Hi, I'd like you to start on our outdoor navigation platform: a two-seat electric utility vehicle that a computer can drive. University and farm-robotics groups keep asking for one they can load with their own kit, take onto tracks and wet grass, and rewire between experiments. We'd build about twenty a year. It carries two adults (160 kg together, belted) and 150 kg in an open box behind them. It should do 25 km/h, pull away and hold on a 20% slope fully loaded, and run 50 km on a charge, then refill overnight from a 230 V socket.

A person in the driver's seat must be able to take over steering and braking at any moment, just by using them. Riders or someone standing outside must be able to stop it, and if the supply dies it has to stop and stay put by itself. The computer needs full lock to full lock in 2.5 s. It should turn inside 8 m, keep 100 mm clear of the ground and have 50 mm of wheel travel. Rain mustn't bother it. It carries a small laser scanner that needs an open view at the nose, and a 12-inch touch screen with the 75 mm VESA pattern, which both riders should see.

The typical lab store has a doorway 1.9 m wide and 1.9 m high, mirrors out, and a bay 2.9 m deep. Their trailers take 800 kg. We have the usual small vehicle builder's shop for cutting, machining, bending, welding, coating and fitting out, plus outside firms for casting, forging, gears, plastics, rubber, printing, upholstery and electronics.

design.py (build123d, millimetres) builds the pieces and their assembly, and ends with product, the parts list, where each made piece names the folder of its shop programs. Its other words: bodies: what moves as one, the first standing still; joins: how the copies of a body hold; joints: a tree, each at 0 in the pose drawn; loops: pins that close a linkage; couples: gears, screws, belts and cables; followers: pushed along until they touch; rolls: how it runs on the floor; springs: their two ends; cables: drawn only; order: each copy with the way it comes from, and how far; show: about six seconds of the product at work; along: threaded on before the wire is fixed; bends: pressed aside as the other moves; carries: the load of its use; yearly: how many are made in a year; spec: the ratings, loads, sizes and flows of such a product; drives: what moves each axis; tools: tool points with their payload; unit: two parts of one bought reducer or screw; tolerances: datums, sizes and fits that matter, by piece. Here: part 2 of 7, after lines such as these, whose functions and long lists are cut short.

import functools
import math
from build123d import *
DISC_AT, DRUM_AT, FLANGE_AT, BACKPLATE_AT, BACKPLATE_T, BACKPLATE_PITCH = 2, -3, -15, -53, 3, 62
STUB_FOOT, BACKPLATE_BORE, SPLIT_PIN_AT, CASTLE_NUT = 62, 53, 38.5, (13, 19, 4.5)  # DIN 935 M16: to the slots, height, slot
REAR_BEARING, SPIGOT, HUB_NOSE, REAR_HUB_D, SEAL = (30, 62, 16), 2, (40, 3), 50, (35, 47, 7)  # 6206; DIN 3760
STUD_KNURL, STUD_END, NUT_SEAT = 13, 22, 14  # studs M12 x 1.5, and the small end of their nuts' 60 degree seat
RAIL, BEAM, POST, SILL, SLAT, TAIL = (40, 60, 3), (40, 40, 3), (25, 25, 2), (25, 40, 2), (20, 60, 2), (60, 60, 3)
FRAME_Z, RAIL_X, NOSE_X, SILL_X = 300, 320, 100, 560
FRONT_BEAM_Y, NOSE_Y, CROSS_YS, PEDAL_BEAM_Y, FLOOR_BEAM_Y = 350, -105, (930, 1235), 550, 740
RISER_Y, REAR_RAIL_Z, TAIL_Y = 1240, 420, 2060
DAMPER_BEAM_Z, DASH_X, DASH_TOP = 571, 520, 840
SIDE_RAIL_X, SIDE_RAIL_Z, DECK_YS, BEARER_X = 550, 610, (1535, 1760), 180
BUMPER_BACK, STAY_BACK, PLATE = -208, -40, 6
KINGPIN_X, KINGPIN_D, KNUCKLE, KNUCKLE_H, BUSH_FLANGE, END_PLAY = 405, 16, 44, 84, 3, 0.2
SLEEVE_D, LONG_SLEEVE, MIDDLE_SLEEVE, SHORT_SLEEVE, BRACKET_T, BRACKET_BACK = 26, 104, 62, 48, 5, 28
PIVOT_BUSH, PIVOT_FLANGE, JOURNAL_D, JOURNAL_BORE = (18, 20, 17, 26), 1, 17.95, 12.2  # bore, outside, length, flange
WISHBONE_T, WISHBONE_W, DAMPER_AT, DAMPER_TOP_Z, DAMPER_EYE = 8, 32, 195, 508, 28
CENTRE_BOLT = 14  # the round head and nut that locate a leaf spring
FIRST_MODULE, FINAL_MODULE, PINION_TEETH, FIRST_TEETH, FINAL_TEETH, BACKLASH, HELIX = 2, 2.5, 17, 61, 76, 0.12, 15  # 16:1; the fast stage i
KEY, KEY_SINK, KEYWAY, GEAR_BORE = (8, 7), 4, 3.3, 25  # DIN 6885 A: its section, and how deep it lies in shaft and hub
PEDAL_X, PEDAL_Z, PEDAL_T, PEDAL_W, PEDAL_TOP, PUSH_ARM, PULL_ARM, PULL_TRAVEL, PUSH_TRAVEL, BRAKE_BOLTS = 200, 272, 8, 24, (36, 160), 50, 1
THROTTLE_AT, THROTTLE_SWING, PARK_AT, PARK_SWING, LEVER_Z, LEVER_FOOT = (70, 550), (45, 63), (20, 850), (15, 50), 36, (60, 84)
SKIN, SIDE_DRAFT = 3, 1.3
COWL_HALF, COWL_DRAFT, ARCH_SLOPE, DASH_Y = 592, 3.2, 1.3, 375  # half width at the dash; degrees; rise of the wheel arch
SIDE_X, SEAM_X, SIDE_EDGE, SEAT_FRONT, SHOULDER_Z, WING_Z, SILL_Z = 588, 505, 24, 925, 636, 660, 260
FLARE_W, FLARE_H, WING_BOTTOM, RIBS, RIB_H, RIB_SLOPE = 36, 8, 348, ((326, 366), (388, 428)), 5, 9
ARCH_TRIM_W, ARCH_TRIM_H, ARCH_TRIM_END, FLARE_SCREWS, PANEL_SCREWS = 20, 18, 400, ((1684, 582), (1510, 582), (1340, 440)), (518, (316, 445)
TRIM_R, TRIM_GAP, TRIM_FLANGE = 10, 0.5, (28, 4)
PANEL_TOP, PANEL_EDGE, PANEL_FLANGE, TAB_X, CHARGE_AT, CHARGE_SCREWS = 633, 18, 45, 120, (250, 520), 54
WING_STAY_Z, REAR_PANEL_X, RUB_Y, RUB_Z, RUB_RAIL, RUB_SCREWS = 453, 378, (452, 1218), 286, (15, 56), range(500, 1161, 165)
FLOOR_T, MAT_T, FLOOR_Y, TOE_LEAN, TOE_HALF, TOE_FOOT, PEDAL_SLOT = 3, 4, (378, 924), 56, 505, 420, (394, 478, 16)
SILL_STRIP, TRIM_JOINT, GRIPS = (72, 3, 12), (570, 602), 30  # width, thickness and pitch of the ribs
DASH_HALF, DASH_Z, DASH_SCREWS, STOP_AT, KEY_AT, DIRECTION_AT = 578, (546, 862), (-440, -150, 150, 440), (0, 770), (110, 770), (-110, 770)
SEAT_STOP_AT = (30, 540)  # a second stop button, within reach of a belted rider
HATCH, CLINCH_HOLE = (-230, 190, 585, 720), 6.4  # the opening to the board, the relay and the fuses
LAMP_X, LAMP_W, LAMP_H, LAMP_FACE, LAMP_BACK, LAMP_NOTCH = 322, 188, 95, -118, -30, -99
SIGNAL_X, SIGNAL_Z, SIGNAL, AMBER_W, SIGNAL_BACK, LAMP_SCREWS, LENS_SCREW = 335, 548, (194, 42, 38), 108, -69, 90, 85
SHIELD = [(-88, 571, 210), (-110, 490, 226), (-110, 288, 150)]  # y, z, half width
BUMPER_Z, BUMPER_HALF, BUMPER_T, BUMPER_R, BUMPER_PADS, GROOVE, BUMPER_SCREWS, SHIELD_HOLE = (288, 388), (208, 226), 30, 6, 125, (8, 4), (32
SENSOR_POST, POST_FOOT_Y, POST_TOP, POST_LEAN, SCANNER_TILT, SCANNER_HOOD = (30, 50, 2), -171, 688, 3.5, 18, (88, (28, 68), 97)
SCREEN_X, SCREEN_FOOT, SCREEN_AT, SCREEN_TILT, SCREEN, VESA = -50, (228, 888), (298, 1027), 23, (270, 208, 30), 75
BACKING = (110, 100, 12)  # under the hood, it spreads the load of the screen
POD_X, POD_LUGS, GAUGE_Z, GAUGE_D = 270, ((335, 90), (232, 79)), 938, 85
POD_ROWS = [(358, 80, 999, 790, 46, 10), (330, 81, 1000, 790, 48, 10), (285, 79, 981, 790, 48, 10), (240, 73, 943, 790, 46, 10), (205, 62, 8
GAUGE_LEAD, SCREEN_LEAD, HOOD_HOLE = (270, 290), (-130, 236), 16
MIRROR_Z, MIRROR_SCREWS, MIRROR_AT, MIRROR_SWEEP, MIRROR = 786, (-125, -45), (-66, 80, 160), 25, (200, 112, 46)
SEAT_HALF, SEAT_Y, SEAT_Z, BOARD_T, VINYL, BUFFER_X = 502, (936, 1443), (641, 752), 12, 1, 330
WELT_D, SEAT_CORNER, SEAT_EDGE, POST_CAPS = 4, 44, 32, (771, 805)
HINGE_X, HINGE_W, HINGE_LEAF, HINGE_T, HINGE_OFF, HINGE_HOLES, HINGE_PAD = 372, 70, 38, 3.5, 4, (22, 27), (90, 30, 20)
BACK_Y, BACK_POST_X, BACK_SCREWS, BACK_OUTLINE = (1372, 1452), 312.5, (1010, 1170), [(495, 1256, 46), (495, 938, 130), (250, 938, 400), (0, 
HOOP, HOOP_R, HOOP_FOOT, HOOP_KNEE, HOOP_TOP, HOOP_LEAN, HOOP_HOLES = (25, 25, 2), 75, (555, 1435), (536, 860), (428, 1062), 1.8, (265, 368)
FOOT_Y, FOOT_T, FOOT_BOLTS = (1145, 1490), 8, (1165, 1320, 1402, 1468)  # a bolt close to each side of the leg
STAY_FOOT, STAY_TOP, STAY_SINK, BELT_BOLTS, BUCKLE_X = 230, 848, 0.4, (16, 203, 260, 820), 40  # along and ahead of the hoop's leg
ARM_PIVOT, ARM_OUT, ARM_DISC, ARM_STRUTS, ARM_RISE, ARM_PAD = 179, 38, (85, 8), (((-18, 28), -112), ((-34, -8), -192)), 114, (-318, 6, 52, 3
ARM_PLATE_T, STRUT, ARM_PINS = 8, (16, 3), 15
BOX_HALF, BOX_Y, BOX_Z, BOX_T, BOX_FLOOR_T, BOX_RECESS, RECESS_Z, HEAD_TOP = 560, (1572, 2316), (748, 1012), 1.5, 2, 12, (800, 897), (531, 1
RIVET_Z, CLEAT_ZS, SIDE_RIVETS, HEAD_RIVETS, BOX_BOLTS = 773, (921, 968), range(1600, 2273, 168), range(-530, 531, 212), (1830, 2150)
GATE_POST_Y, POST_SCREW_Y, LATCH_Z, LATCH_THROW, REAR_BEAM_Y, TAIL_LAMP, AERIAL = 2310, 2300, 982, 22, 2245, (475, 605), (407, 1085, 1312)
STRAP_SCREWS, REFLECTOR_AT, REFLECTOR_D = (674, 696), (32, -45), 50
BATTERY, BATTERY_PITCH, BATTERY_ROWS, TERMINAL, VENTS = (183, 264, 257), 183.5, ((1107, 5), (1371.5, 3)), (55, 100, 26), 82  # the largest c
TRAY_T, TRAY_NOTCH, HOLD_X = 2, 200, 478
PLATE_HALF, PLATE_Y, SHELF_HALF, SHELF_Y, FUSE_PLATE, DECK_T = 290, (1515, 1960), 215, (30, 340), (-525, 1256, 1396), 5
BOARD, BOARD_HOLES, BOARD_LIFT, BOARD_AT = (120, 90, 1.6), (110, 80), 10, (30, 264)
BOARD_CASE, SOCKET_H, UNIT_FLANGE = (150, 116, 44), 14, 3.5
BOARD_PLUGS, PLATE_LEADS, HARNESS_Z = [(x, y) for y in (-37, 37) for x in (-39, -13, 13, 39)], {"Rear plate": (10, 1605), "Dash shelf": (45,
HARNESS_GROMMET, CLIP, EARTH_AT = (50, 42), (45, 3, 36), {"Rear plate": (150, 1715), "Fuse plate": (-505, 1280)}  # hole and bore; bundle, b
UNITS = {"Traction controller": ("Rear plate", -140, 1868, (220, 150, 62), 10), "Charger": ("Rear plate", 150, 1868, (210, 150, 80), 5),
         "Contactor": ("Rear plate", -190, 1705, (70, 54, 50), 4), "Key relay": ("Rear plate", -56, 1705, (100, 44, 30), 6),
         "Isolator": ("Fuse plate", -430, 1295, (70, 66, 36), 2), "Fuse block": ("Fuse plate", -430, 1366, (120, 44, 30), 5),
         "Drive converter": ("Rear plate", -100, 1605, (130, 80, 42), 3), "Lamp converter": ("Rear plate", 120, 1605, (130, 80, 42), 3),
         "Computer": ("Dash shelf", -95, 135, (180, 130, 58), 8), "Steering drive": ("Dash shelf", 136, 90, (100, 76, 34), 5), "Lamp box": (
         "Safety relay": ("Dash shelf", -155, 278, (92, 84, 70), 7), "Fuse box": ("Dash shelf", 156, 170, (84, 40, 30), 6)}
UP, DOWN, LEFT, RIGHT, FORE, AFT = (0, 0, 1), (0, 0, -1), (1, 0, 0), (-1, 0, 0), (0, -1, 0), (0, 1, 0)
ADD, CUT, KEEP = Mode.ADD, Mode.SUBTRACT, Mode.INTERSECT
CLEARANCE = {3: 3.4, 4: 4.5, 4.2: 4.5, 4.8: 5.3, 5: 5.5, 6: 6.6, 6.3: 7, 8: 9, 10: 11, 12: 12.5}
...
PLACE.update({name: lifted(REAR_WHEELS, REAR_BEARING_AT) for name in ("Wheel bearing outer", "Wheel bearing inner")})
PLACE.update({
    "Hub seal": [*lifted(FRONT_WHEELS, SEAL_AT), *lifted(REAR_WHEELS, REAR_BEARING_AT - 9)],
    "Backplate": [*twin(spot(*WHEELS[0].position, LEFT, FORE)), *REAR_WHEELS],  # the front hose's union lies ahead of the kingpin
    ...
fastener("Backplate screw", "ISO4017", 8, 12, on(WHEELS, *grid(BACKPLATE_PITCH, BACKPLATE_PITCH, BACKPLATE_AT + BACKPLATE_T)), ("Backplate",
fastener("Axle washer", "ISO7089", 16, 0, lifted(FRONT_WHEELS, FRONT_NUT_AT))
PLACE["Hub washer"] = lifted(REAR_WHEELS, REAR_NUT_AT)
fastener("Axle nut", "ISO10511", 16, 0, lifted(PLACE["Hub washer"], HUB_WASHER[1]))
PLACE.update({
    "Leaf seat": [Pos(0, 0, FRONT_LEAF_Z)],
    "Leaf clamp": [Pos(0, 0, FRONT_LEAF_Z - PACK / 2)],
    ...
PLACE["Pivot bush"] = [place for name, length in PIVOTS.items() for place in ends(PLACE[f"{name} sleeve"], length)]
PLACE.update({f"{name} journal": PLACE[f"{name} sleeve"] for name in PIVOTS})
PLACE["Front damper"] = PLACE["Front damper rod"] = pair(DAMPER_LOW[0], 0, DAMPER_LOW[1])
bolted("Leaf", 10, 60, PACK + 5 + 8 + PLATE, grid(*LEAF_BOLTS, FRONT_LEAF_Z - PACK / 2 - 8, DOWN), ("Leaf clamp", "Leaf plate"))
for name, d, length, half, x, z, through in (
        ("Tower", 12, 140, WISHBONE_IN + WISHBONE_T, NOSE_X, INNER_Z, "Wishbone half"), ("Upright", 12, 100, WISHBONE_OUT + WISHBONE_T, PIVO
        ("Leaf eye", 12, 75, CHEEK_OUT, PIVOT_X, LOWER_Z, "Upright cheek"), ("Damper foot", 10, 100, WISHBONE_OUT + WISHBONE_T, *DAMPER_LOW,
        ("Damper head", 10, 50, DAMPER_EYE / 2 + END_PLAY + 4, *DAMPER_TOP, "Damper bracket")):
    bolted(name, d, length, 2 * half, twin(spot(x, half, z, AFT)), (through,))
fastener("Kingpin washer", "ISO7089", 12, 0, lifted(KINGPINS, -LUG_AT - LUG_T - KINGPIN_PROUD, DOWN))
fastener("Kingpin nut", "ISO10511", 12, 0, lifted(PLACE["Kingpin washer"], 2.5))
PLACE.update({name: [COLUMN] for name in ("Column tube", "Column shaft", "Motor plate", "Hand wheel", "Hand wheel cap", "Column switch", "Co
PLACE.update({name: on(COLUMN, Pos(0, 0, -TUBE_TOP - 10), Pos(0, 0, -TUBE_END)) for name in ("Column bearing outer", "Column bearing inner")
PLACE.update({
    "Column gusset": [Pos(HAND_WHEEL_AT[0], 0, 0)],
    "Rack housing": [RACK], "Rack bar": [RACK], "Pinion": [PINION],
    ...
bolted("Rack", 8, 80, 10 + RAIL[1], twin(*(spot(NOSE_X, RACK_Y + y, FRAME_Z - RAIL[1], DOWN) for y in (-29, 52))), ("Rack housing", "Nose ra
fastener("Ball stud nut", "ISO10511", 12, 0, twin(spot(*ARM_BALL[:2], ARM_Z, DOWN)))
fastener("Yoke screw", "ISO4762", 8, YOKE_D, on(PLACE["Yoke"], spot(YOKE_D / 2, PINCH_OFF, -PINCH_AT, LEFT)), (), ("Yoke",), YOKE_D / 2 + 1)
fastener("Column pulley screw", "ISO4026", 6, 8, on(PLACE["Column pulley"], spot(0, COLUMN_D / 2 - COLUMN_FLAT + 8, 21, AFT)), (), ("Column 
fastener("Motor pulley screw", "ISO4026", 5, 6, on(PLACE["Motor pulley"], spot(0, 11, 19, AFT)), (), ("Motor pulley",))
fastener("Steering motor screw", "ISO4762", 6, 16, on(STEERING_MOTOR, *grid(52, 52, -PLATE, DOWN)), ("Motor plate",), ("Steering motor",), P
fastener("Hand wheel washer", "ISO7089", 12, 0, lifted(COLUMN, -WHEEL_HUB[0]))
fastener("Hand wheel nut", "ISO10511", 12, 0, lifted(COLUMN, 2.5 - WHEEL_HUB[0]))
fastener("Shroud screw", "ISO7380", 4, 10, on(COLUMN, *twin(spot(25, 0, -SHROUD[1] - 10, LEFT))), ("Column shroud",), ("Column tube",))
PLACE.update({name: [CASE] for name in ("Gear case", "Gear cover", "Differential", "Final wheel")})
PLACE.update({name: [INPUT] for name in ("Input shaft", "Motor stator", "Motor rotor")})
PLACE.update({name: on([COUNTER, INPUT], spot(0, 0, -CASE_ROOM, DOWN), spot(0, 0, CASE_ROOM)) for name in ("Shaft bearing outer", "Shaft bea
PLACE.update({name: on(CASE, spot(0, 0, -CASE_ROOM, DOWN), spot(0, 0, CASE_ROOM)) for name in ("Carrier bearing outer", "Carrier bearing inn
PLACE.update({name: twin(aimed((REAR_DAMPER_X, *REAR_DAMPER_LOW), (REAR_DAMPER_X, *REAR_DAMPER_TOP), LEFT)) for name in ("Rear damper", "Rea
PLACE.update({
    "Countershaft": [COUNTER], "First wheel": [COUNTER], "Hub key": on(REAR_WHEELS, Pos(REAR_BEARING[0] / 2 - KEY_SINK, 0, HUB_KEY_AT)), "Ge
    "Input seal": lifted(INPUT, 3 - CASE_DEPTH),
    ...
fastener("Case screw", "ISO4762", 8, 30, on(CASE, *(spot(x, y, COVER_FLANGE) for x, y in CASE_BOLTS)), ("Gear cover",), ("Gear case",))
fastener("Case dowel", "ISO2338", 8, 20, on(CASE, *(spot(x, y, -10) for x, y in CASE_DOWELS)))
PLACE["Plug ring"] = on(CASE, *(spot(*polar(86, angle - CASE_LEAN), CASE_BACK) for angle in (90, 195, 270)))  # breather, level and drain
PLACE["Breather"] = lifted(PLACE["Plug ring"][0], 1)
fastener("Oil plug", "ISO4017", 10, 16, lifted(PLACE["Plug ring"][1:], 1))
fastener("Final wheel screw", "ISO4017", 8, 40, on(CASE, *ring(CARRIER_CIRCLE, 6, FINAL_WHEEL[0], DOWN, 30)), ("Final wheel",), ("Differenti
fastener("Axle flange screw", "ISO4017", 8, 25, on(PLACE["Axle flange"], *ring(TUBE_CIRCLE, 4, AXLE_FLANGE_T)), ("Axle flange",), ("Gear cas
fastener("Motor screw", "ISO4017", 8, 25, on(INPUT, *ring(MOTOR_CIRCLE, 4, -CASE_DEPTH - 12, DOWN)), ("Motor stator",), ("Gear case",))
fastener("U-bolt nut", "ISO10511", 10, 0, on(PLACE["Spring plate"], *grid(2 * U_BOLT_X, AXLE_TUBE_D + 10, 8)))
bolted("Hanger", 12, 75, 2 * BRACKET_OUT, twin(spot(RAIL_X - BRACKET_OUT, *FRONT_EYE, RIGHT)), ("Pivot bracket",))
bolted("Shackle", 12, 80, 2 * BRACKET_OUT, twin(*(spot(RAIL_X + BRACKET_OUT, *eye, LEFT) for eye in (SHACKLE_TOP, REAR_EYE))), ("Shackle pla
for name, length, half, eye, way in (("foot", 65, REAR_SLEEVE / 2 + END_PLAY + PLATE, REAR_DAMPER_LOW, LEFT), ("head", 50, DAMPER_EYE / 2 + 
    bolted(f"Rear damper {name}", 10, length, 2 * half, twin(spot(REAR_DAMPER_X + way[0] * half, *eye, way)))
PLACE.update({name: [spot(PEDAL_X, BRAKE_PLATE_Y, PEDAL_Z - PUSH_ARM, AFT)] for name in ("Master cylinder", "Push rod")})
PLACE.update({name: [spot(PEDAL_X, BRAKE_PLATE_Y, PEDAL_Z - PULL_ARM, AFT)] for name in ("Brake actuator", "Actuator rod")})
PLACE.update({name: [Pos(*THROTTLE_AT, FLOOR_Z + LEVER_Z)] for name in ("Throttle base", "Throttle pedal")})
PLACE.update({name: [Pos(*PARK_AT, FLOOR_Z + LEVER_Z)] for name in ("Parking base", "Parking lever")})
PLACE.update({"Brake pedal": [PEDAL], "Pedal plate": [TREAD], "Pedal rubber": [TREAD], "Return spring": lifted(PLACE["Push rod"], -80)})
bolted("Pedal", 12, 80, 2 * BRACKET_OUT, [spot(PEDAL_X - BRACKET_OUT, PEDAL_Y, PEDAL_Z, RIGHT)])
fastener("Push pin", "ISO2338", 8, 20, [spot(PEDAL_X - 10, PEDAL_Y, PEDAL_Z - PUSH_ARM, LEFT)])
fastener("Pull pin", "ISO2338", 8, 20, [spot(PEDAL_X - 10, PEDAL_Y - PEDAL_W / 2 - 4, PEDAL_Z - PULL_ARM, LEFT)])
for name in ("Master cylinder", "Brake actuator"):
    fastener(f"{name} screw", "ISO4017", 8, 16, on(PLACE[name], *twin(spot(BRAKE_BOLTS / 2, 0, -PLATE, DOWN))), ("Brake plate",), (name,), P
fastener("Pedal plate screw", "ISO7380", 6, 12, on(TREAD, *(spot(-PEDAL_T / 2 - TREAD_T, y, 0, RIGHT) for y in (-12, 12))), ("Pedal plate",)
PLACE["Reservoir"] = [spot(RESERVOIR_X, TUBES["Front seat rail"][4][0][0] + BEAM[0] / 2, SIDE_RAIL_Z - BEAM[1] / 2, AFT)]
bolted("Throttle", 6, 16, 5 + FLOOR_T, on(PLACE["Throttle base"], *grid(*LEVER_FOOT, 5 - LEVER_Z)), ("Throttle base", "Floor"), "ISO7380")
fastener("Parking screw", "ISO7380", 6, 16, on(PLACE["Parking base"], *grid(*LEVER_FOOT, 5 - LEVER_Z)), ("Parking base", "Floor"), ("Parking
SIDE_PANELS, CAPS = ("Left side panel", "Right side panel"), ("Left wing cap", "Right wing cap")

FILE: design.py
SCREEN_FACE = spot(SCREEN_X, *SCREEN_AT, (0, cos(SCREEN_TILT), sin(SCREEN_TILT)))
POST_FOOT = Pos(0, POST_FOOT_Y, FRAME_Z + BEAM[1] + PLATE)
POST_L = (POST_TOP - POST_FOOT.position.Z) / cos(POST_LEAN)
TILT = POST_FOOT * Rot(-POST_LEAN, 0, 0) * Pos(0, 0, POST_L) * Rot(POST_LEAN + SCANNER_TILT, 0, 0)
PLACE.update({name: HERE for name in ("Cowl", "Cowl trim", *SIDE_PANELS, "Left arch trim", "Right arch trim", "Front panel", "Hump", *CAPS, "Floor", "Floor mat", "Toe board", "Dash", "Front shield", "Instrument pod", "Screen foot", "Screen arm")})
PLACE.update({name: twin(spot(LAMP_X, LAMP_FACE, DAMPER_BEAM_Z + 3 + LAMP_H / 2, FORE)) for name in ("Headlamp", "Reflector", "Headlamp glass")})
PLACE.update({name: twin(spot(SIGNAL_X, SIGNAL_BACK, SIGNAL_Z, FORE)) for name in ("Signal lamp", "Amber lens", "Clear lens")})
PLACE.update({name: twin(spot(TAIL_LAMP[0], REAR_BEAM_Y - TAIL[0] / 2, TAIL_LAMP[1], AFT)) for name in ("Tail lamp", "Tail lens")})
PLACE.update({name: [COWL_FACE] for name in ("Left mirror", "Left mirror glass")})
PLACE.update({name: twin(COWL_FACE)[1:] for name in ("Right mirror", "Right mirror glass")})
PLACE.update({name: [TILT] for name in ("Tilt plate", "Scanner", "Scanner hood")})
PLACE.update({name: [spot(x, DASH_Y + 3, z, AFT)] for name, (x, z) in (("Stop button", STOP_AT), ("Key switch", KEY_AT), ("Direction switch", DIRECTION_AT))})
PLACE["Stop button"].append(spot(SEAT_STOP_AT[0], SEAT_FRONT, SEAT_STOP_AT[1], FORE))
PLACE.update({
    "Switch nut": lifted([*(PLACE[name][0] for name in ("Stop button", "Key switch", "Direction switch")), PLACE["Stop button"][1]], -3, DOWN),
    "Rear panel": [WING_FACE * Pos(0, 0, -SKIN / 2), twin(WING_FACE * Pos(0, 0, -SKIN / 2))[1] * Rot(180, 0, 0)],
    "Edge strip": [WING_FACE * Pos(0, WING_DROP, -SKIN / 2), twin(WING_FACE * Pos(0, WING_DROP, -SKIN / 2))[1] * Rot(180, 0, 0)],
    "Rub rail": [Pos(side * SIDE_X, 0, RUB_Z) * Rot(0, turn, 0) for side, turn in ((1, 0), (-1, 180))],
    "Rear reflector": twin(WING_FACE * Pos(*REFLECTOR_AT, 0)), "Sill strip": pair(SIDE_X - 6 - SILL_STRIP[0] / 2, 0, MAT_Z), "Hood grommet": [on_hood(*SCREEN_LEAD) * Pos(0, 0, -SKIN / 2)],
    "Bumper": PLACE["Bumper plate"], "Post foot": [POST_FOOT], "Sensor post": [POST_FOOT * Rot(-POST_LEAN, 0, 0)],
    "Screen": [SCREEN_FACE], "Screen glass": [SCREEN_FACE], "Gauge": [spot(POD_X, POD_ROWS[0][0], GAUGE_Z, AFT)],
    "Charging socket": [spot(CHARGE_AT[0], SEAT_FRONT, CHARGE_AT[1], FORE)], "Horn": [spot(-200, BEAM[0] / 2, DAMPER_BEAM_Z - 20, AFT)],
})
LEVER_LEADS = [(THROTTLE_AT[0], THROTTLE_AT[1] + LEVER_FOOT[1] / 2 + 22), (PARK_AT[0], PARK_AT[1] - LEVER_FOOT[1] / 2 - 22)]
SHIELD_LEAN = slope(SHIELD[0][0] - SHIELD[1][0], SHIELD[0][1] - SHIELD[1][1])
PLACE["Shield grommet"] = [spot(SHIELD_HOLE[0], SHIELD[1][0] + (SHIELD_HOLE[1] - SHIELD[1][1]) * tan(SHIELD_LEAN), SHIELD_HOLE[1], (0, -cos(SHIELD_LEAN), sin(SHIELD_LEAN))) * Pos(0, 0, 1)]
PLACE["Floor grommet"] = [Pos(x, y, FLOOR_Z - FLOOR_T / 2) for x, y in LEVER_LEADS]
riveted("Toe board screw", 16, 2 + FLOOR_T, [spot(x, TOE_FOOT - 12, FLOOR_Z + 2) for x in (-RAIL_X, RAIL_X)], ("Toe board", "Floor"), "Main rail")
TOE_TOP_Y = FLOOR_Y[0] + 8 - (STRUT_Z - FLOOR_Z) / tan(TOE_LEAN)
fastener("Toe board top screw", "TAPPING", 4.8, 13, twin(spot(NOSE_X, TOE_TOP_Y - 22, STRUT_Z - 2, DOWN)), ("Toe board",), ("Dash strut",))
fastener("Dash screw", "TAPPING", 4.8, 13, [spot(x, DASH_Y + 3, z - 12.5, AFT) for x in DASH_SCREWS for z in (DAMPER_BEAM_Z, DASH_TOP)], ("Dash",), ("Dash tube",))
fastener("Rub rail screw", "TAPPING", 4.8, 16, twin(*(spot(SIDE_X + 6, y, RUB_Z, LEFT) for y in RUB_SCREWS)), ("Rub rail", "Floor", *SIDE_PANELS), ("Sill tube",))
riveted("Panel screw", 16, SKIN, twin(*(SEAT_FACE * spot(PANEL_SCREWS[0] - SEAM_X, 0, z, FORE) for z in PANEL_SCREWS[1])), SIDE_PANELS, "Seat post", True)
riveted("Front panel screw", 16, SKIN, twin(spot(TAB_X, SEAT_FRONT, PANEL_SCREWS[1][0], FORE)), ("Front panel",), "Panel tab", True)
riveted("Panel screw", 16, 3, on(PLACE["Reservoir"], *pair(12, 0, 3)), ("Reservoir",), "Front seat rail")
fastener("Wing screw", "TAPPING", 4.8, 13, twin(*on(WING_FACE, *(Pos(x, 0, 0) for x in (18, -25, -100)))), (*SIDE_PANELS, "Rear panel"), ("Wing stay",))
bolted("Flare", 5, 16, SKIN + TRIM_FLANGE[1], twin(*(spot(SIDE_X + FLARE_H, y, z, LEFT) for y, z in FLARE_SCREWS)), (*SIDE_PANELS, "Left arch trim", "Right arch trim"), "ISO7380", True)
fastener("Hump screw", "ISO7380", 5, 12, lifted(PLACE["Hump pillar"], SKIN), ("Hump",), ("Hump pillar",))
fastener("Cap screw", "ISO7380", 5, 12, lifted(PLACE["Cap pillar"], SKIN + 0.3), CAPS, ("Cap pillar",))
riveted("Lip screw", 16, SKIN, twin(LIP_FACE), ("Cowl",), "Lip tab", True)
riveted("Mirror screw", 20, 5 + SKIN, twin(*on(COWL_FACE, *(Pos(x, 0, 5) for x in MIRROR_SCREWS))), ("Left mirror", "Right mirror", "Cowl"), "Mirror bracket")
riveted("Shield screw", 12, 2, twin(*(spot(x, 0, DAMPER_BEAM_Z + 2) for x in (60, 180))), ("Front shield",), "Damper beam")
fastener("Headlamp screw", "ISO7380", 6, 12, on(PLACE["Lamp shelf"], *twin(spot(LAMP_SCREWS / 2, -42, 0, DOWN))), ("Lamp shelf",), ("Headlamp",), 3)
fastener("Signal screw", "ISO7380", 5, 12, on(PLACE["Lamp shelf"], *twin(spot(LAMP_SCREWS / 2, SIGNAL_BACK + 3, SIGNAL_Z - DAMPER_BEAM_Z, AFT))), ("Lamp shelf",), ("Signal lamp",), 3)
fastener("Tail lamp screw", "ISO4017", 6, 12, lifted(PLACE["Tail lamp"], -4, DOWN), ("Lamp strap",), ("Tail lamp",), 4)
riveted("Panel screw", 16, 4, twin(*(spot(TAIL_LAMP[0], REAR_BEAM_Y - TAIL[0] / 2 - 4, z, FORE) for z in STRAP_SCREWS)), ("Lamp strap",), "Rear beam")
fastener("Cover screw", "ISO7045", 4, 12, on(PLACE["Headlamp"], *pair(LAMP_W / 2, 0, 0)), (), ("Headlamp",))
fastener("Cover screw", "ISO7045", 4, 12, on(PLACE["Signal lamp"], *pair(LENS_SCREW, 0, SIGNAL[2])), (), ("Signal lamp",), 3)
fastener("Cover screw", "ISO7045", 4, 12, on(SCREEN_FACE, spot(0, 8 - SCREEN[1] / 2, -1, DOWN)), (), ("Screen",))
fastener("Bumper screw", "TAPPING", 6.3, 22, on(PLACE["Bumper"][0] * Rot(-90, 0, 0), *grid(*BUMPER_SCREWS, PLATE)), ("Bumper plate",), ("Bumper",))
bolted("Post", 8, 60, PLATE + BEAM[1], on(POST_FOOT, *grid(2 * NOSE_X, 30, 0)), ("Post foot", "Bumper stay"))
fastener("Scanner screw", "ISO4762", 4, 10, on(TILT, *twin(spot(32, 38, 0, DOWN), spot(32, 58, 0, DOWN))), ("Tilt plate",), ("Scanner",), 3)
fastener("Hood screw", "ISO7380", 4, 8, on(TILT, *twin(*(spot(SCANNER_HOOD[0] / 2, 48, z, LEFT) for z in (20, 70)))), ("Scanner hood",), ("Scanner",), 2)
POD_SEATS = [on_hood(POD_X + side * out, y) for y, out in POD_LUGS for side in (1, -1)]
bolted("Pod", 4, 16, 5 + SKIN + 0.2, lifted(POD_SEATS, 5), ("Instrument pod", "Cowl"), "ISO7380", True)
PLACE["Screen insert"] = [Pos(SCREEN_X, *SCREEN_FOOT)]
PLACE["Screen backing"] = [on_hood(SCREEN_X, SCREEN_FOOT[0])]
fastener("Screen foot screw", "TAPPING", 4.2, 25, on(PLACE["Screen backing"], *twin(spot(16, 0, -BACKING[2], DOWN))), ("Screen backing", "Cowl"), ("Screen foot",))
PLACE["Gauge nut"] = lifted(PLACE["Gauge"], -SKIN, DOWN)
PLACE["Dash hatch"] = HERE
HATCH_SEATS = [spot(x, DASH_Y + 3, z, AFT) for x in (HATCH[0] - 10, HATCH[1] + 10) for z in (HATCH[2] + 20, HATCH[3] - 20)]
fastener("Hatch screw", "ISO7380", 5, 8, lifted(HATCH_SEATS, 2), ("Dash hatch",))
fastener("Hatch nut", "CLINCH", 5, 0, lifted(HATCH_SEATS, -3, DOWN))
fastener("Screen screw", "ISO7380", 4, 10, on(SCREEN_FACE, *grid(VESA, VESA, -SCREEN[2] / 2 - 4, DOWN)), ("Screen arm",), ("Screen",), 4)
bolted("Socket", 4, 16, 4 + SKIN, on(PLACE["Charging socket"], *grid(CHARGE_SCREWS, CHARGE_SCREWS, 4)), ("Charging socket", "Front panel"), "ISO7380", True)
riveted("Horn screw", 16, 3, lifted(PLACE["Horn"], 3), ("Horn",), "Damper beam")

# Seat, hoop and box
HOOP_BASE = Pos(0, HOOP_FOOT[1], SIDE_RAIL_Z + FOOT_T + 0.7) * Rot(HOOP_LEAN, 0, 0)
LEG_LEAN, STAY_LEAN = slope(HOOP_FOOT[0] - HOOP_KNEE[0], HOOP_KNEE[1]), slope(STAY_FOOT, STAY_TOP)
LEG = HOOP_BASE * Pos(HOOP_FOOT[0], 0, 0) * Rot(0, -LEG_LEAN, 0)
STAY = LEG * Pos(0, -STAY_FOOT, STAY_FOOT * tan(HOOP_LEAN)) * Rot(-STAY_LEAN, 0, 0)
ARM = Pos((STAY * Pos(0, 0, ARM_PIVOT)).position) * Rot(0, -LEG_LEAN, 0)
SEAT_HINGES = pair(HINGE_X, SEAT_FRONT + 1, PANEL_TOP + HINGE_OFF)
GATE_HINGES = [spot(side * HINGE_X, BOX_Y[1] + HINGE_OFF, BOX_Z[0] + 2, AFT) for side in (1, -1)]
LEAF_HOLES = pair(*HINGE_HOLES, HINGE_T - HINGE_OFF)
ARMS = opposite(ARM * Pos(ARM_OUT, 0, 0))[1:]  # only the passenger has an armrest
BOX_SIDES = ("Left box side", "Right box side")
PLACE.update({name: [Pos(0, sum(SEAT_Y) / 2, SEAT_Z[0])] for name in ("Seat board", "Seat foam", "Seat cover")})
PLACE.update({name: [spot(0, BACK_Y[1], 0, FORE)] for name in ("Backrest board", "Backrest foam", "Backrest cover")})
PLACE.update({name: ARMS for name in ("Arm disc", "Arm plate", "Arm pad")})
PLACE.update({name: on(ARMS, aimed((0, *start), (0, end, ARM_RISE), LEFT)) for name, (start, end) in zip(("Short arm strut", "Long arm strut"), ARM_STRUTS)})
PLACE.update({name: twin(spot(BOX_HALF - 40, BOX_Y[1], LATCH_Z, AFT)) for name in ("Latch", "Latch bolt")})
PLACE.update({
    "Hoop": [HOOP_BASE], "Hoop stay": opposite(STAY), "Hoop foot": pair(SIDE_RAIL_X, 0, SIDE_RAIL_Z),
    "Arm boss": twin(ARM * spot(HOOP[0] / 2, 0, 0, LEFT, UP))[1:], "Arm knob": twin(ARM * spot(ARM_OUT + ARM_DISC[1] / 2, 0, 0, LEFT, UP))[1:],
    "Seat belt": twin(LEG), "Buckle": pair(BUCKLE_X, BUCKLE_Y, SIDE_RAIL_Z - BEAM[1] / 2), "Seat buffer": pair(BUFFER_X, SEAT_RAIL_Y, SIDE_RAIL_Z),
    "Seat welt": twin(*(spot(SEAT_HALF - SEAT_CORNER, y + way * SEAT_CORNER, SEAT_Z[0], UP, (1, -way, 0)) for y, way in zip(SEAT_Y, (1, -1)))),
    "Post cap": twin(*(spot(BACK_POST_X, BACK_Y[1], z, FORE) for z in POST_CAPS)),
    "Fixed leaf": [*SEAT_HINGES, *GATE_HINGES], "Moving leaf": [*on(SEAT_HINGES, Rot(0, 180, 0)), *on(GATE_HINGES, Rot(0, 0, 180))],
    "Box floor": HERE, "Headboard": HERE, "Tailgate": HERE, "Left box side": HERE, "Right box side": HERE,
    "Corner cleat": [Pos(side * (BOX_HALF - BOX_T), BOX_Y[0] + BOX_T, sum(CLEAT_ZS) / 2) * Rot(0, turn, 0) for side, turn in ((1, 0), (-1, 180))],
    "Aerial": [Pos(AERIAL[0], BOX_Y[0], AERIAL[1])],
})
fastener("Arm pin", "ISO2338", 8, 20, on(PLACE["Arm boss"], *pair(ARM_PINS, 0, ARM_OUT + ARM_DISC[1] / 2 - HOOP[0] / 2 - 21)))
bolted("Hoop foot", 8, 60, FOOT_T + BEAM[1], twin(*(spot(SIDE_RAIL_X, y, SIDE_RAIL_Z + FOOT_T) for y in FOOT_BOLTS)), ("Hoop foot", "Side rail"))
fastener("Belt bolt", "ISO4017", 10, 40, twin(*on(LEG, *(spot(HOOP[0] / 2, 0, z, LEFT) for z in BELT_BOLTS))), ("Hoop",), ("Seat belt",), HOOP[0])
bolted("Buckle", 10, 60, BEAM[0] + 4, on(PLACE["Buckle"], spot(0, -4, 0, FORE)), ("Buckle", "Deck tube"))
fastener("Backrest screw", "ISO7380", 8, 55, twin(*(spot(BACK_POST_X, BACK_Y[1] + SILL[1], z, AFT) for z in BACK_SCREWS)), ("Backrest post",))
PLACE["Backrest tee nut"] = lifted(PLACE["Backrest screw"], -SILL[1] - BOARD_T, DOWN)
bolted("Hinge", 5, 80, HINGE_W, on(PLACE["Fixed leaf"], spot(HINGE_W / 2, 0, 0, LEFT)), kind="ISO4762")
fastener("Seat hinge screw", "ISO10642", 5, 16, on(SEAT_HINGES, *LEAF_HOLES), ("Front panel",), ("Hinge pad",))
fastener("Seat board screw", "ISO10642", 5, 16, on(PLACE["Moving leaf"][:2], *LEAF_HOLES))
PLACE["Seat tee nut"] = lifted(PLACE["Seat board screw"], -HINGE_T - BOARD_T, DOWN)
bolted("Gate hinge", 5, 16, HINGE_T + BOX_T, on(PLACE["Moving leaf"][2:], *LEAF_HOLES), ("Tailgate",), "ISO10642")
riveted("Gate hinge bolt", 16, HINGE_T, on(GATE_HINGES, *LEAF_HOLES), ("Fixed leaf",), "Gate sill", kind="ISO10642")
bolted("Box", 8, 55, BOX_FLOOR_T + BEAM[1], twin(*(spot(RAIL_X, y, BOX_Z[0] + BOX_FLOOR_T) for y in BOX_BOLTS)), ("Box floor", "Box bearer"), "ISO7380")
bolted("Aerial", 5, 16, BOX_T + 3, on(PLACE["Aerial"], *twin(spot(20, -3, 0, FORE))), ("Aerial", "Headboard"), "ISO7380")
fastener("Box rivet", "RIVET", 5, BOX_T + BOX_FLOOR_T, [
    *twin(*(spot(BOX_HALF, y, RIVET_Z, LEFT) for y in SIDE_RIVETS), *(seat for z in CLEAT_ZS for seat in (spot(BOX_HALF, SIDE_RIVETS[0], z, LEFT), spot(HEAD_RIVETS[-1], BOX_Y[0], z, FORE)))),
    *(spot(x, BOX_Y[0], RIVET_Z, FORE) for x in HEAD_RIVETS)], (*BOX_SIDES, "Box floor", "Headboard", "Corner cleat"))
riveted("Panel screw", 16, BOX_T, twin(*(spot(BOX_HALF - BOX_T, POST_SCREW_Y, z, RIGHT) for z in (RIVET_Z, sum(CLEAT_ZS) / 2))), BOX_SIDES, "Gate post")
fastener("Latch rivet", "RIVET", 4, BOX_T + 2, on(PLACE["Latch"], *grid(44, 34, 2)), ("Latch", "Tailgate"))

# Batteries and electrics
PLACE.update({name: [Pos(x, y, PLATE_Z[plate])] for name, (plate, x, y, _, _) in UNITS.items()})
PLACE.update({
    "Battery": [Pos((k - (count - 1) / 2) * BATTERY_PITCH, y, FRAME_Z + TRAY_T) * Rot(0, 0, 180 * (k % 2 == 0)) for y, count in BATTERY_ROWS for k in range(count)],
    **{plate: [Pos(0, 0, z - DECK_T)] for plate, z in PLATE_Z.items()},
    "Harness grommet": [Pos(*lead, PLATE_Z[plate] - DECK_T / 2) for plate, lead in PLATE_LEADS.items()],
    "Harness clip": [spot(0, y, FRAME_Z - BEAM[1], DOWN) for y in (FLOOR_BEAM_Y, *CROSS_YS)],
    "Board case": [Pos(*BOARD_AT, PLATE_Z["Dash shelf"])],
    "Interface board": [Pos(*BOARD_AT, PLATE_Z["Dash shelf"] + BOARD_LIFT)],
})
PLACE["Standoff"] = on(PLACE["Interface board"], *grid(*BOARD_HOLES, -BOARD_LIFT))
HOLD_DOWNS = {"Battery bar": "Battery rod", "Rear battery bar": "Rear battery rod"}
for (bar, name), x, y, wall, low, length in zip(HOLD_DOWNS.items(), (HOLD_X, RAIL_X), BAR_YS, ("Outrigger", "Rear rail"), (FRAME_Z - BEAM[1], REAR_RAIL_Z), (370, 210)):
    fastener(name, "ROD", 8, length, pair(x, y, BATTERY_TOP + SILL[1] + 15), (bar, wall))
    fastener("Battery rod nut", "ISO10511", 8, 0, twin(spot(x, y, low, DOWN), spot(x, y, BATTERY_TOP + SILL[1])))
CARRIED = {plate: {name: size for name, (carrier, _, _, size, _) in UNITS.items() if carrier == plate} for plate in PLATE_Z}
CARRIED["Dash shelf"]["Board case"] = BOARD_CASE
UNIT_SCREW = {"Rear plate": "Rear plate unit screw", "Fuse plate": "Rear plate unit screw", "Dash shelf": "Dash shelf unit screw"}
for plate, sizes in CARRIED.items():
    fastener(UNIT_SCREW[plate], "ISO7380", 4, 8, [place for name, (w, d, _) in sizes.items() for place in on(PLACE[name], *grid(w + 14, d - 14, UNIT_FLANGE))], tuple(sizes), (plate,))
riveted("Rear plate screw", 16, DECK_T, twin(*(spot(PLATE_HALF - 20, y, PLATE_Z["Rear plate"]) for y in DECK_YS)), ("Rear plate",), "Deck tube")
fastener("Shelf screw", "TAPPING", 4.8, 13, twin(*(spot(NOSE_X, y, PLATE_Z["Dash shelf"]) for y in (SHELF_Y[0] + 10, SHELF_Y[1] - 10))), ("Dash shelf",), ("Dash strut",))
fastener("Board screw", "ISO7045", 3, 6, lifted(PLACE["Standoff"], BOARD_LIFT + BOARD[2]), ("Interface board",), ("Standoff",), BOARD[2])
bolted("Earth", 6, 16, DECK_T, [spot(*at, PLATE_Z[plate]) for plate, at in EARTH_AT.items()], tuple(EARTH_AT))
riveted("Clip screw", 12, 2, on(PLACE["Harness clip"], Pos(CLIP[2], 0, 2)), ("Harness clip",), "Cross member")
PLACE.update({"Rivet nut": [place for places in RIVET_NUTS.values() for place in places], **PANEL_WASHERS})

# Crush tubes: the bolt, the length, and each hollow section with the heads or nuts that bear on it
SPACERS = {
    "Rail spacer": (10, BEAM[0], {"Deck tube": PLACE["Buckle nut"]}),
    "Belt spacer": (10, HOOP[0], {"Hoop": PLACE["Belt bolt"]}),
    "Rack spacer": (8, RAIL[1], {"Nose rail": PLACE["Rack bolt"], "Rear rail": PLACE["Battery rod nut"][4::2]}),
    "Bolt spacer": (8, BEAM[1], {"Side rail": PLACE["Hoop foot nut"], "Box bearer": PLACE["Box nut"], "Bumper stay": PLACE["Post nut"], "Backrest post": PLACE["Backrest screw"],
                                 "Outrigger": PLACE["Battery rod nut"][:4:2], "Battery bar": PLACE["Battery rod nut"][1:4:2], "Rear battery bar": PLACE["Battery rod nut"][5::2]}),
}
PLACE.update({name: lifted([seat for row in hosts.values() for seat in row], -length / 2) for name, (_, length, hosts) in SPACERS.items()})


def distance(point, name, place):
    """From a point to a copy: to a tube's axis, or to any other piece's origin."""
    local = list((place.inverse() * Pos(point)).position)
    if name in TUBES:
        _, axis, start, end, _ = TUBES[name]
        k = "XYZ".index(axis)
        local[k] = max(abs(local[k]) - (end - start) / 2, 0)
    return math.hypot(*local)


def nearest(point, name):
    return min(range(len(PLACE[name])), key=lambda k: distance(point, name, PLACE[name][k]))


def seats(name):
    """The screws that meet a piece, in its own coordinates: place, kind, size, length, grip, and whether they take hold in it."""
    found = {}
    for screw, copies, through, into, grip in USES:
        for k in copies if name in (*through, *into) else ():
            local = PLACE[name][nearest(PLACE[screw][k].position, name)].inverse() * PLACE[screw][k]
            found[tuple(round(v, 1) + 0 for v in (local * Pos(0, 0, -1)).position)] = (local, *FASTENER[screw], grip, name in into)
    return list(found.values())


# ---------------------------------------------------------------- sketches and features

def rounded(points):
    """A polygon's face; a third number rounds that corner."""
    corners, edges = [], []
    for a, b, c in zip([points[-1], *points], points, [*points[1:], points[0]]):
        corner, radius = Vector(*b[:2]), b[2] if len(b) > 2 else 0
        back, ahead = ((Vector(*p[:2]) - corner).normalized() for p in (a, c))
        half = back.get_angle(ahead) / 2
        corners.append([corner + back * radius / tan(half), corner + (back + ahead).normalized() * (radius / sin(half) - radius), corner + ahead * radius / tan(half)] if radius > 0 else [corner])
    for this, following in zip(corners, [*corners[1:], corners[0]]):
        edges += [Edge.make_three_point_arc(*this)] if len(this) > 1 else []
        edges += [Edge.make_line(this[-1], following[0])] if (following[0] - this[-1]).length > 1e-6 else []
    return Face(Wire(edges))


def oblong(x0, x1, y0, y1, radius=0):
    return rounded([(x0, y0, radius), (x1, y0, radius), (x1, y1, radius), (x0, y1, radius)])


def disc(d, x=0, y=0):
    return Face(Wire.make_circle(d / 2, Plane((x, y, 0))))


def mirrored(points):
    """The left half of an outline, then the right."""
    return [*points, *((-x, *rest) for x, *rest in points[::-1] if x)]


def beside(points, gap, closed=True):
    """The line that runs gap to the left of another, with the radii that go with it."""
    out = []
    for k, (x, y, *radius) in enumerate(points):
        ways = [(Vector(*points[(i + 1) % len(points)][:2]) - Vector(*points[i][:2])).normalized() for i in (k - 1, k) if closed or 0 <= i < len(points) - 1]
        left = Vector(0, 0, 1).cross(ways[0] + ways[-1]) * (gap / (1 + ways[0].dot(ways[-1])))
        out.append((x + left.X, y + left.Y, *(r - math.copysign(1, ways[0].cross(ways[-1]).Z) * gap for r in radius)))
    return out


def folded(path, thickness, radius):
    """The section of a sheet that lies to the left of a path; radius, or a corner's third number, is the bend's inside."""
    outer = [path[0][:2]]
    for a, b, c in zip(path, path[1:], path[2:]):
        to_left = (b[0] - a[0]) * (c[1] - b[1]) > (b[1] - a[1]) * (c[0] - b[0])
        outer.append((*b[:2], (b[2] if len(b) > 2 else radius) + thickness * to_left))
    outer.append(path[-1][:2])
    return rounded([*outer, *beside(outer, thickness, False)[::-1]])


def belted(*circles):
    """The face inside a band drawn anticlockwise round circles (x, y, radius)."""
    following = [*circles[1:], circles[0]]
    leaves = [slope(b[1] - a[1], b[0] - a[0]) - math.degrees(math.acos((a[2] - b[2]) / math.dist(a[:2], b[:2]))) for a, b in zip(circles, following)]
    rim, edges = lambda circle, angle: polar(circle[2], angle, *circle[:2]), []
    for a, b, came, goes in zip(circles, following, [leaves[-1], *leaves], leaves):
        edges += [Edge.make_three_point_arc(rim(a, came), rim(a, came + (goes - came) % 360 / 2), rim(a, goes)), Edge.make_line(rim(a, goes), rim(b, goes))]
    return Face(Wire(edges))


def flatted(d, top, bottom=None):
    """A round with a flat at y = top, and another at y = bottom."""
    return (disc(d) & oblong(-d, d, -d if bottom is None else bottom, top)).face()


def hexagon(across):
    return rounded([polar(across / 2 / cos(30), 60 * k) for k in range(6)])

def toothed(module, teeth, helix=0, play=0):
    """A gear's or a spline's section: 20 degree involute teeth, the first on +x; with play, the bore that takes it."""
    pitch = module * teeth / 2 / cos(helix)
    base, root, tip = pitch * cos(slope(tan(20), cos(helix))), pitch - (1 if play else 1.25) * module, pitch + (1.2 if play else 1) * module
    roll = lambda r: math.degrees(math.sqrt(r * r - base * base) / base - math.acos(base / r))
    half = lambda r: 90 / teeth + math.degrees((play - BACKLASH) / 2 / pitch) + roll(pitch) - roll(max(r, base))
    foot, edges = max(base, root), []
    for k in range(teeth):
        at = lambda r, side, tooth=k: polar(r, 360 * tooth / teeth + side * half(r))
        edges += [Edge.make_three_point_arc(*(at(r, side) for r in (low, (2 * low + high) / 3, high))) for side in (-1, 1) for low, high in (((foot, pitch), (pitch, tip)) if helix else ((foot, tip),))]
        edges += [Edge.make_line(at(root, side), at(foot, side)) for side in (-1, 1) if foot > root]
        edges += [Edge.make_line(at(tip, -1), at(tip, 1)), Edge.make_line(at(root, 1), at(root, -1, k + 1))]
    return Face(Wire(edges))


def pad(sketch, start, end, plane=Plane.XY, mode=ADD):
    """Extrudes a sketch between two heights over a plane."""
    return extrude(plane.offset(start) * sketch, amount=end - start, dir=plane.z_dir, mode=mode)


def pocket(sketch, start, end, plane=Plane.XY):
    return pad(sketch, start, end, plane, CUT)


def block(x0, x1, y0, y1, z0, z1, radius=0, mode=ADD):
    return pad(oblong(x0, x1, y0, y1, radius), z0, z1, mode=mode)


def rod(start, end, d, mode=ADD):
    way = Vector(end) - Vector(start)
    return pad(disc(d), 0, way.length, Plane(start, z_dir=way), mode)


def turned(profile, mode=ADD, place=Location()):
    """Revolves a profile of (radius, z) about the z axis of a place."""
    plane = Plane(place)
    return revolve(place * (Plane.XZ * (profile if isinstance(profile, Face) else rounded(profile))), Axis(plane.origin, plane.z_dir), mode=mode)


def centre_hole(z, out):
    """The 60 degree seat for the tailstock in the end of a shaft that faces out (1 or -1) along z."""
    turned([(0, z), (CENTRE_DEPTH * tan(30), z), (0, z - out * CENTRE_DEPTH)], CUT)


def stepped(*steps, lead_in=0.5):
    """A shaft's profile from (diameter, z) at which each step ends, after the z at which the first begins; a step that names a second diameter tapers to it."""
    points, z = [], steps[0]
    for d, end, *taper in steps[1:]:
        points, z = [*points, *[(d / 2, z)] * (points[-1:] != [(d / 2, z)]), ((taper or [d])[0] / 2, end)], end
    (r0, z0), (r1, z1) = points[0], points[-1]
    return [(0, z0), (r0 - lead_in, z0), (r0, z0 + lead_in), *points[1:-1], (r1, z1 - lead_in), (r1 - lead_in, z1), (0, z1)]


def blended(profile, *corners):
    """A profile with a radius in some of its corners (diameter, z, radius)."""
    radii = {(d / 2, z): (radius,) for d, z, radius in corners}
    return [(*point, *radii.get(point, ())) for point in profile]


def sleeve(bore, d, start, end, lead_in=0):
    inner = [(bore / 2, start + lead_in), (bore / 2 + lead_in, start)] if lead_in else [(bore / 2, start)]
    return [*inner, (d / 2, start), (d / 2, end), *((r, start + end - z) for r, z in inner[::-1])]


def barbed_stem(tube, hole):
    """The profile of a stem that snaps into a hole in a tube's wall."""
    wall = TUBES[tube][0][2]
    return [(0, -wall - 5), (hole / 2 - 1, -wall - 5), (hole / 2 + 0.6, -wall), (hole / 2, -wall), (hole / 2, 0)]


def flange(start, end, height, thickness, radius, z):
    """Folds a flange on the edge from start to end of a sheet whose underside is at z; the sheet lies to the left, and a negative height folds down."""
    along = (Vector(*end) - Vector(*start))
    plane = Plane((*start, z), along.cross(Vector(UP)), -along)
    reach = radius + thickness * (height > 0)
    pad(folded([(-1, 0), (reach, 0), (reach, height)], thickness, radius), 0, -along.length, plane)


def screw_holes(builder, name):
    """Drills what the screws of this piece need: a clearance hole, a tapped hole, a pilot, or the hole of a crush tube or a rivet nut."""
    drills = []
    for place, kind, d, length, _, holds in seats(name):
        spaced = any(d == bolt and name in hosts for bolt, _, hosts in SPACERS.values())
        if holds:
            size = PILOT[d] if kind == "TAPPING" else d
        else:
            size = d + 0.2 if kind == "RIVET" else SPACER_D[d] + 0.2 if spaced else CLEARANCE[d]
        spare = (5 if kind in ("ISO4762", "ISO4017") and d >= 8 else 3) if holds else 1
        drills.append(Solid.make_cylinder(size / 2, length + spare, Plane(place * spot(0, 0, 0.5, DOWN))))
    for place in RIVET_NUTS.get(name, ()):
        drills.append(Solid.make_cylinder(RIVET_NUT[0] / 2, RIVET_NUT[1], Plane(PLACE[name][nearest(place.position, name)].inverse() * place * spot(0, 0, 0.5, DOWN))))
    for drill in drills:
        if drill.bounding_box().overlaps(builder.part.bounding_box(optimal=False)):
            add(drill, mode=CUT)


def drafted(outline, plane, base, top, edge, draft, wall=0, past=0):
    """A body that narrows from its outline at base to a rounded top; with wall, the room inside it, which runs past the base."""
    with BuildPart() as body:
        start = plane.offset(base - past) * rounded(beside(outline, wall - past * tan(draft)))
        extrude(start, amount=top - wall - base + past, dir=plane.z_dir, taper=draft)
        fillet(body.faces().sort_by(Axis(plane.origin, plane.z_dir))[-1].edges(), edge - wall)
    return body.part


def lofted(sections, ruled=True):
    return Solid.make_loft([face.outer_wire() for face in sections], ruled)


def on_side(part, side):
    """A left-hand shape as it is, or its image for the right."""
    return part if side > 0 else part.mirror(Plane.YZ)


# ---------------------------------------------------------------- standard parts

BOLT_HEAD, NUT_HEIGHT = {6: 4, 8: 5.3, 10: 6.4, 12: 7.5}, {4: (3.2, 5), 5: (4.7, 6.2), 6: (5.2, 7), 8: (6.8, 9.2), 10: (8.4, 11.4), 12: (10.8, 14.4), 16: (14.8, 19.6)}
SCREW_HEAD = {"ISO4762": {4: (7, 4), 5: (8.5, 5), 6: (10, 6), 8: (13, 8)}, "ISO7380": {4: (7.6, 2.2), 5: (9.5, 2.75), 6: (10.5, 3.3), 8: (14, 4.4)},
              "ISO7045": {3: (5.6, 2.4), 4: (8, 3.1)}, "TAPPING": {4.2: (8, 3.5), 4.8: (9.1, 4), 6.3: (12, 5.2)}, "ISO10642": {5: (11.2, 3.1)}}
TEE_NUT = {5: (10, 17, 1.2, 6.5, 6.5), 8: (11, 22, 1.5, 9.8, 10)}  # height, flange, its thickness, barrel, drill


def shank(kind, d, length, top=0):
    tip, point = (0.1 * d, 0.8 * d) if kind == "TAPPING" else (0.4 * d, 0.1 * d)
    return [(d / 2, top), (d / 2, point - length), (tip, -length), (0, -length)]


def make_hexagon_bolt(kind, d, length):
    with BuildPart() as bolt:
        pad(hexagon(HEXAGON[d]), 0, BOLT_HEAD[d])
        turned([(0, 0), *shank(kind, d, length)])
    return bolt.part


def make_screw(kind, d, length):
    with BuildPart() as screw:
        across, high = SCREW_HEAD[kind][d] if kind in SCREW_HEAD else (d, 0)
        if kind == "ISO10642":
            turned([(0, 0), (across / 2, 0), *shank(kind, d, length, -high)])
        elif high:
            turned([(0, high), (across / 2, high, high * (0.1 if kind == "ISO4762" else 0.8)), (across / 2, 0), *shank(kind, d, length)])
        else:
            turned([(0, 0), *shank(kind, d, length)])
        top = high * (kind != "ISO10642")
        if kind != "ROD":
            pocket(hexagon(0.55 * d), top - 0.35 * d, top)
    return screw.part


def make_nut(kind, d, _):
    with BuildPart() as nut:
        pad(hexagon(HEXAGON[d]), 0, NUT_HEIGHT[d][0])
        if kind == "ISO10511":
            pad(disc(0.92 * HEXAGON[d]), *NUT_HEIGHT[d])
        Hole(d / 2)
    return nut.part


def make_washer(kind, d, _):
    with BuildPart() as washer:
        turned(sleeve(*WASHER[d][:2], 0, WASHER[d][2]))
    return washer.part


def make_dowel(kind, d, length):
    with BuildPart() as dowel:
        turned(stepped(0, (d, length)))
    return dowel.part


def make_rivet(kind, d, grip):
    with BuildPart() as rivet:
        across, high = 0.875 * d, 0.6 * d
        turned([(0, high), (across, high, 0.95 * high), (across, 0), (d / 2, 0), (d / 2, -grip), (across, -grip), (across, -grip - high, 0.95 * high), (0, -grip - high)])
    return rivet.part


def make_clinch_nut(kind, d, _):
    with BuildPart() as nut:
        turned([(d / 2, -0.9), (CLINCH_HOLE / 2, -0.9), (CLINCH_HOLE / 2, 0), (4.35, 0), (4.35, 2), (d / 2, 2)])
    return nut.part


def make_rivet_nut():
    hole, length, thread = RIVET_NUT
    with BuildPart() as nut:  # without its thin head and its folded neck
        turned(sleeve(5, hole, -length, 0))
        pocket(disc(5.6), thread - length, 0)
    return nut.part


def make_tee_nut(d):
    height, across, sheet, barrel, _ = TEE_NUT[d]
    with BuildPart() as nut:  # without the four prongs that bite into the board
        turned([(d / 2, sheet - height), (barrel / 2, sheet - height), (barrel / 2, 0), (across / 2, 0), (across / 2, sheet), (d / 2, sheet)])
    return nut.part


@functools.cache
def make_fastener(kind, d, length):
    return {"ISO4017": make_hexagon_bolt, "ISO4032": make_nut, "ISO10511": make_nut, "ISO7089": make_washer, "ISO2338": make_dowel, "RIVET": make_rivet, "CLINCH": make_clinch_nut}.get(kind, make_screw)(kind, d, length)


def make_ring(bore, d, width):
    """A bearing's ring, a lip seal or a coil spring."""
    with BuildPart() as part:
        turned(sleeve(bore, d, 0, width))
    return part.part


def make_race(bearing, outer):
    """A ring of a deep groove ball bearing; the inner one carries the row of balls, which runs in the outer one's groove."""  # the balls as one ring
    bore, d, width = bearing
    split = bore + 8.6
    with BuildPart() as race:
        turned(sleeve(split + 0.1, d, 0, width) if outer else sleeve(bore, split, 0, width))
        with Locations((0, 0, width / 2)):
            Torus((bore + d) / 4, BEARING_BALL / 2 + 0.05 * outer, mode=CUT if outer else ADD)
    return race.part


def make_bush(bore, d, length, rim, thickness):
    with BuildPart() as bush:
        turned([(bore / 2, thickness - length), (d / 2, thickness - length), (d / 2, 0), (rim / 2, 0), (rim / 2, thickness), (bore / 2, thickness)])
    return bush.part


def make_wheel_bearing_inner():
    with BuildPart() as inner:
        turned(sleeve(REAR_BEARING[0], 40, 0, REAR_BEARING[2], 1))
    return inner.part


def make_wheel_stud():
    with BuildPart() as stud:  # its knurl is drawn plain
        turned(stepped(FLANGE_AT - 4, (20, FLANGE_AT), (STUD_KNURL + 0.04, DRUM_AT - 1), (12, STUD_END), lead_in=1))
    return stud.part


def nut_seat(start, end):
    return [(NUT_SEAT / 2 + z * tan(30), z) for z in (start, end)]


def make_wheel_nut():
    with BuildPart() as nut:
        pad(hexagon(19), 4, 16)
        turned([(0, 0.5), *nut_seat(0.5, 4), (0, 4)])
        Hole(6)
    return nut.part


def make_castle_nut():
    solid, height, slot = CASTLE_NUT
    with BuildPart() as nut:
        pad(Rot(0, 0, 30) * hexagon(HEXAGON[16]), 0, solid)
        pad(disc(0.92 * HEXAGON[16]), solid, height)
        Hole(8)
        for turn in (0, 60, 120):
            pocket(Rot(0, 0, turn) * oblong(-15, 15, -slot / 2, slot / 2), solid, height)
    return nut.part


def make_split_pin():
    """ISO 1234, for a hole of 4."""  # its legs are drawn as sold, not bent round the nut
    with BuildPart() as pin:
        pad(disc(3.7), -32, 1)
        pad(disc(7.2, 0, 3.7) - disc(3.2, 0, 3.7), -1.8, 1.8, Plane.XZ)
    return pin.part


def make_cone():
    """Taper roller bearing 30204: the inner ring with its rollers."""
    with BuildPart() as cone:
        turned([(10, 0), (14.8, 0), (14.8, 1.5), (21, 3.25), (18.5, 14), (10, 14)])
    return cone.part


def make_cup():
    with BuildPart() as cup:
        turned([(21.02, 3.25), (23.5, 3.25), (23.5, 15.25), (18.23, 15.25)])
    return cup.part


def key_slot(length):
    return belted((0, (KEY[0] - length) / 2, KEY[0] / 2), (0, (length - KEY[0]) / 2, KEY[0] / 2))


def make_key(length):
    with BuildPart() as key:
        pad(key_slot(length), 0, KEY[1], Plane.YZ)
    return key.part


# ---------------------------------------------------------------- frame

def tube_section(across, high, wall):
    return (oblong(-across / 2, across / 2, -high / 2, high / 2, 2 * wall) - oblong(wall - across / 2, across / 2 - wall, wall - high / 2, high / 2 - wall, wall)).face()


SLEEVE_HOLES = {"Tower": "Tower sleeve", "Rear rail": "Pivot sleeve"}
STEMS = {"Seat buffer": ("Rear seat rail", 8), "Post cap": ("Backrest post", 8), "Bump stop": ("Rear rail", 18)}  # the tube that each snaps into, and its hole


def make_tube(name):
    """A straight tube of the frame, about its middle."""
    section, axis, start, end, _ = TUBES[name]
    with BuildPart() as tube:
        pad(tube_section(*section), (start - end) / 2, (end - start) / 2, {"X": Plane.YZ, "Y": Plane.XZ, "Z": Plane.XY}[axis])
        if name in SLEEVE_HOLES:
            pocket(disc(SLEEVE_D + 0.2), -30, 30, Plane(PLACE[name][0].inverse() * PLACE[SLEEVE_HOLES[name]][0]))
        for stem, hole in ((place, hole) for piece, (host, hole) in STEMS.items() if host == name for place in PLACE[piece] if place.position.X > 0):
            pocket(disc(hole), -5, 0, Plane(PLACE[name][0].inverse() * stem))
        for side in (1, -1) if name == "Gate post" else ():
            pocket(disc(10.5, side * (LATCH_Y - GATE_POST_Y), LATCH_Z - (start + end) / 2), -section[0], 0, Plane.YZ)  # for the latch's bolt, on either hand
        screw_holes(tube, name)
    return tube.part


def make_sleeve(length):
    """Takes a flanged bush in each end."""
    with BuildPart() as part:
        turned(sleeve(PIVOT_BUSH[1], SLEEVE_D, -length / 2, length / 2, 0.5))
    return part.part


def make_journal(length):
    """The bushes of a sleeve of this length turn on it; the pivot's bolt, tightened to 50 N m, clamps it between the two cheeks."""
    half = length / 2 + PIVOT_FLANGE + END_PLAY
    with BuildPart() as journal:
        turned(sleeve(JOURNAL_BORE, JOURNAL_D, -half, half))
    return journal.part


def make_spacer(name):
    """A crush tube that is welded through a hollow section."""
    bolt, length, _ = SPACERS[name]
    with BuildPart() as spacer:
        pad(disc(SPACER_D[bolt]) - disc(CLEARANCE[bolt]), -length / 2, length / 2)
    return spacer.part


def make_bumper_plate():
    with BuildPart() as plate:
        pad(oblong(-190, 190, -38, 38, 8), 0, -PLATE, Plane.XZ)
        screw_holes(plate, "Bumper plate")
    return plate.part


def make_leaf_plate():
    with BuildPart() as plate:
        pad(oblong(-NOSE_X + 5, NOSE_X - 5, -48, 48, 6), -PLATE, 0)
        Hole(CENTRE_BOLT / 2 + 0.2)
        screw_holes(plate, "Leaf plate")
    return plate.part


def make_brake_plate():
    """Carries the master cylinder over the brake actuator."""
    with BuildPart() as plate:
        pad(oblong(-44, 44, -PULL_ARM - 26, 20, 8), 0, PLATE, Plane.XZ)
        for arm in (PUSH_ARM, PULL_ARM):
            pocket(disc(32, 0, -arm), 0, PLATE, Plane.XZ)
        screw_holes(plate, "Brake plate")
    return plate.part


def make_parking_plate():
    """Welded between two cross members, it carries the parking lever."""
    with BuildPart() as plate:
        block(PARK_AT[0] - 45, PARK_AT[0] + 45, FLOOR_BEAM_Y + BEAM[0] / 2, CROSS_YS[0] - BEAM[0] / 2, -PLATE, 0)
        pocket(disc(GROMMET_HOLE + 6, *LEVER_LEADS[1]), -PLATE, 0)
        screw_holes(plate, "Parking plate")
    return plate.part


def make_hinge_pad():
    with BuildPart() as bar:
        Box(*HINGE_PAD)
        screw_holes(bar, "Hinge pad")
    return bar.part


def make_clevis(name, half, thickness, back, width):
    """A U round a pin that lies along y; its web is welded on at z = back."""
    with BuildPart() as clevis:
        pad(folded([(half + thickness, -17), (half + thickness, back), (-half - thickness, back), (-half - thickness, -17)], thickness, thickness), -width / 2, width / 2, Plane.YZ)
        pad(rounded([(-width / 2, -17, 14), (width / 2, -17, 14), (width / 2, back), (-width / 2, back)]), -50, 50, Plane.XZ, KEEP)
        screw_holes(clevis, name)
    return clevis.part


def make_damper_bracket():
    return make_clevis("Damper bracket", DAMPER_EYE / 2 + END_PLAY, 4, DAMPER_BACK, 36)


def make_pivot_bracket():
    return make_clevis("Pivot bracket", BRACKET_IN, BRACKET_T, BRACKET_BACK, 40)
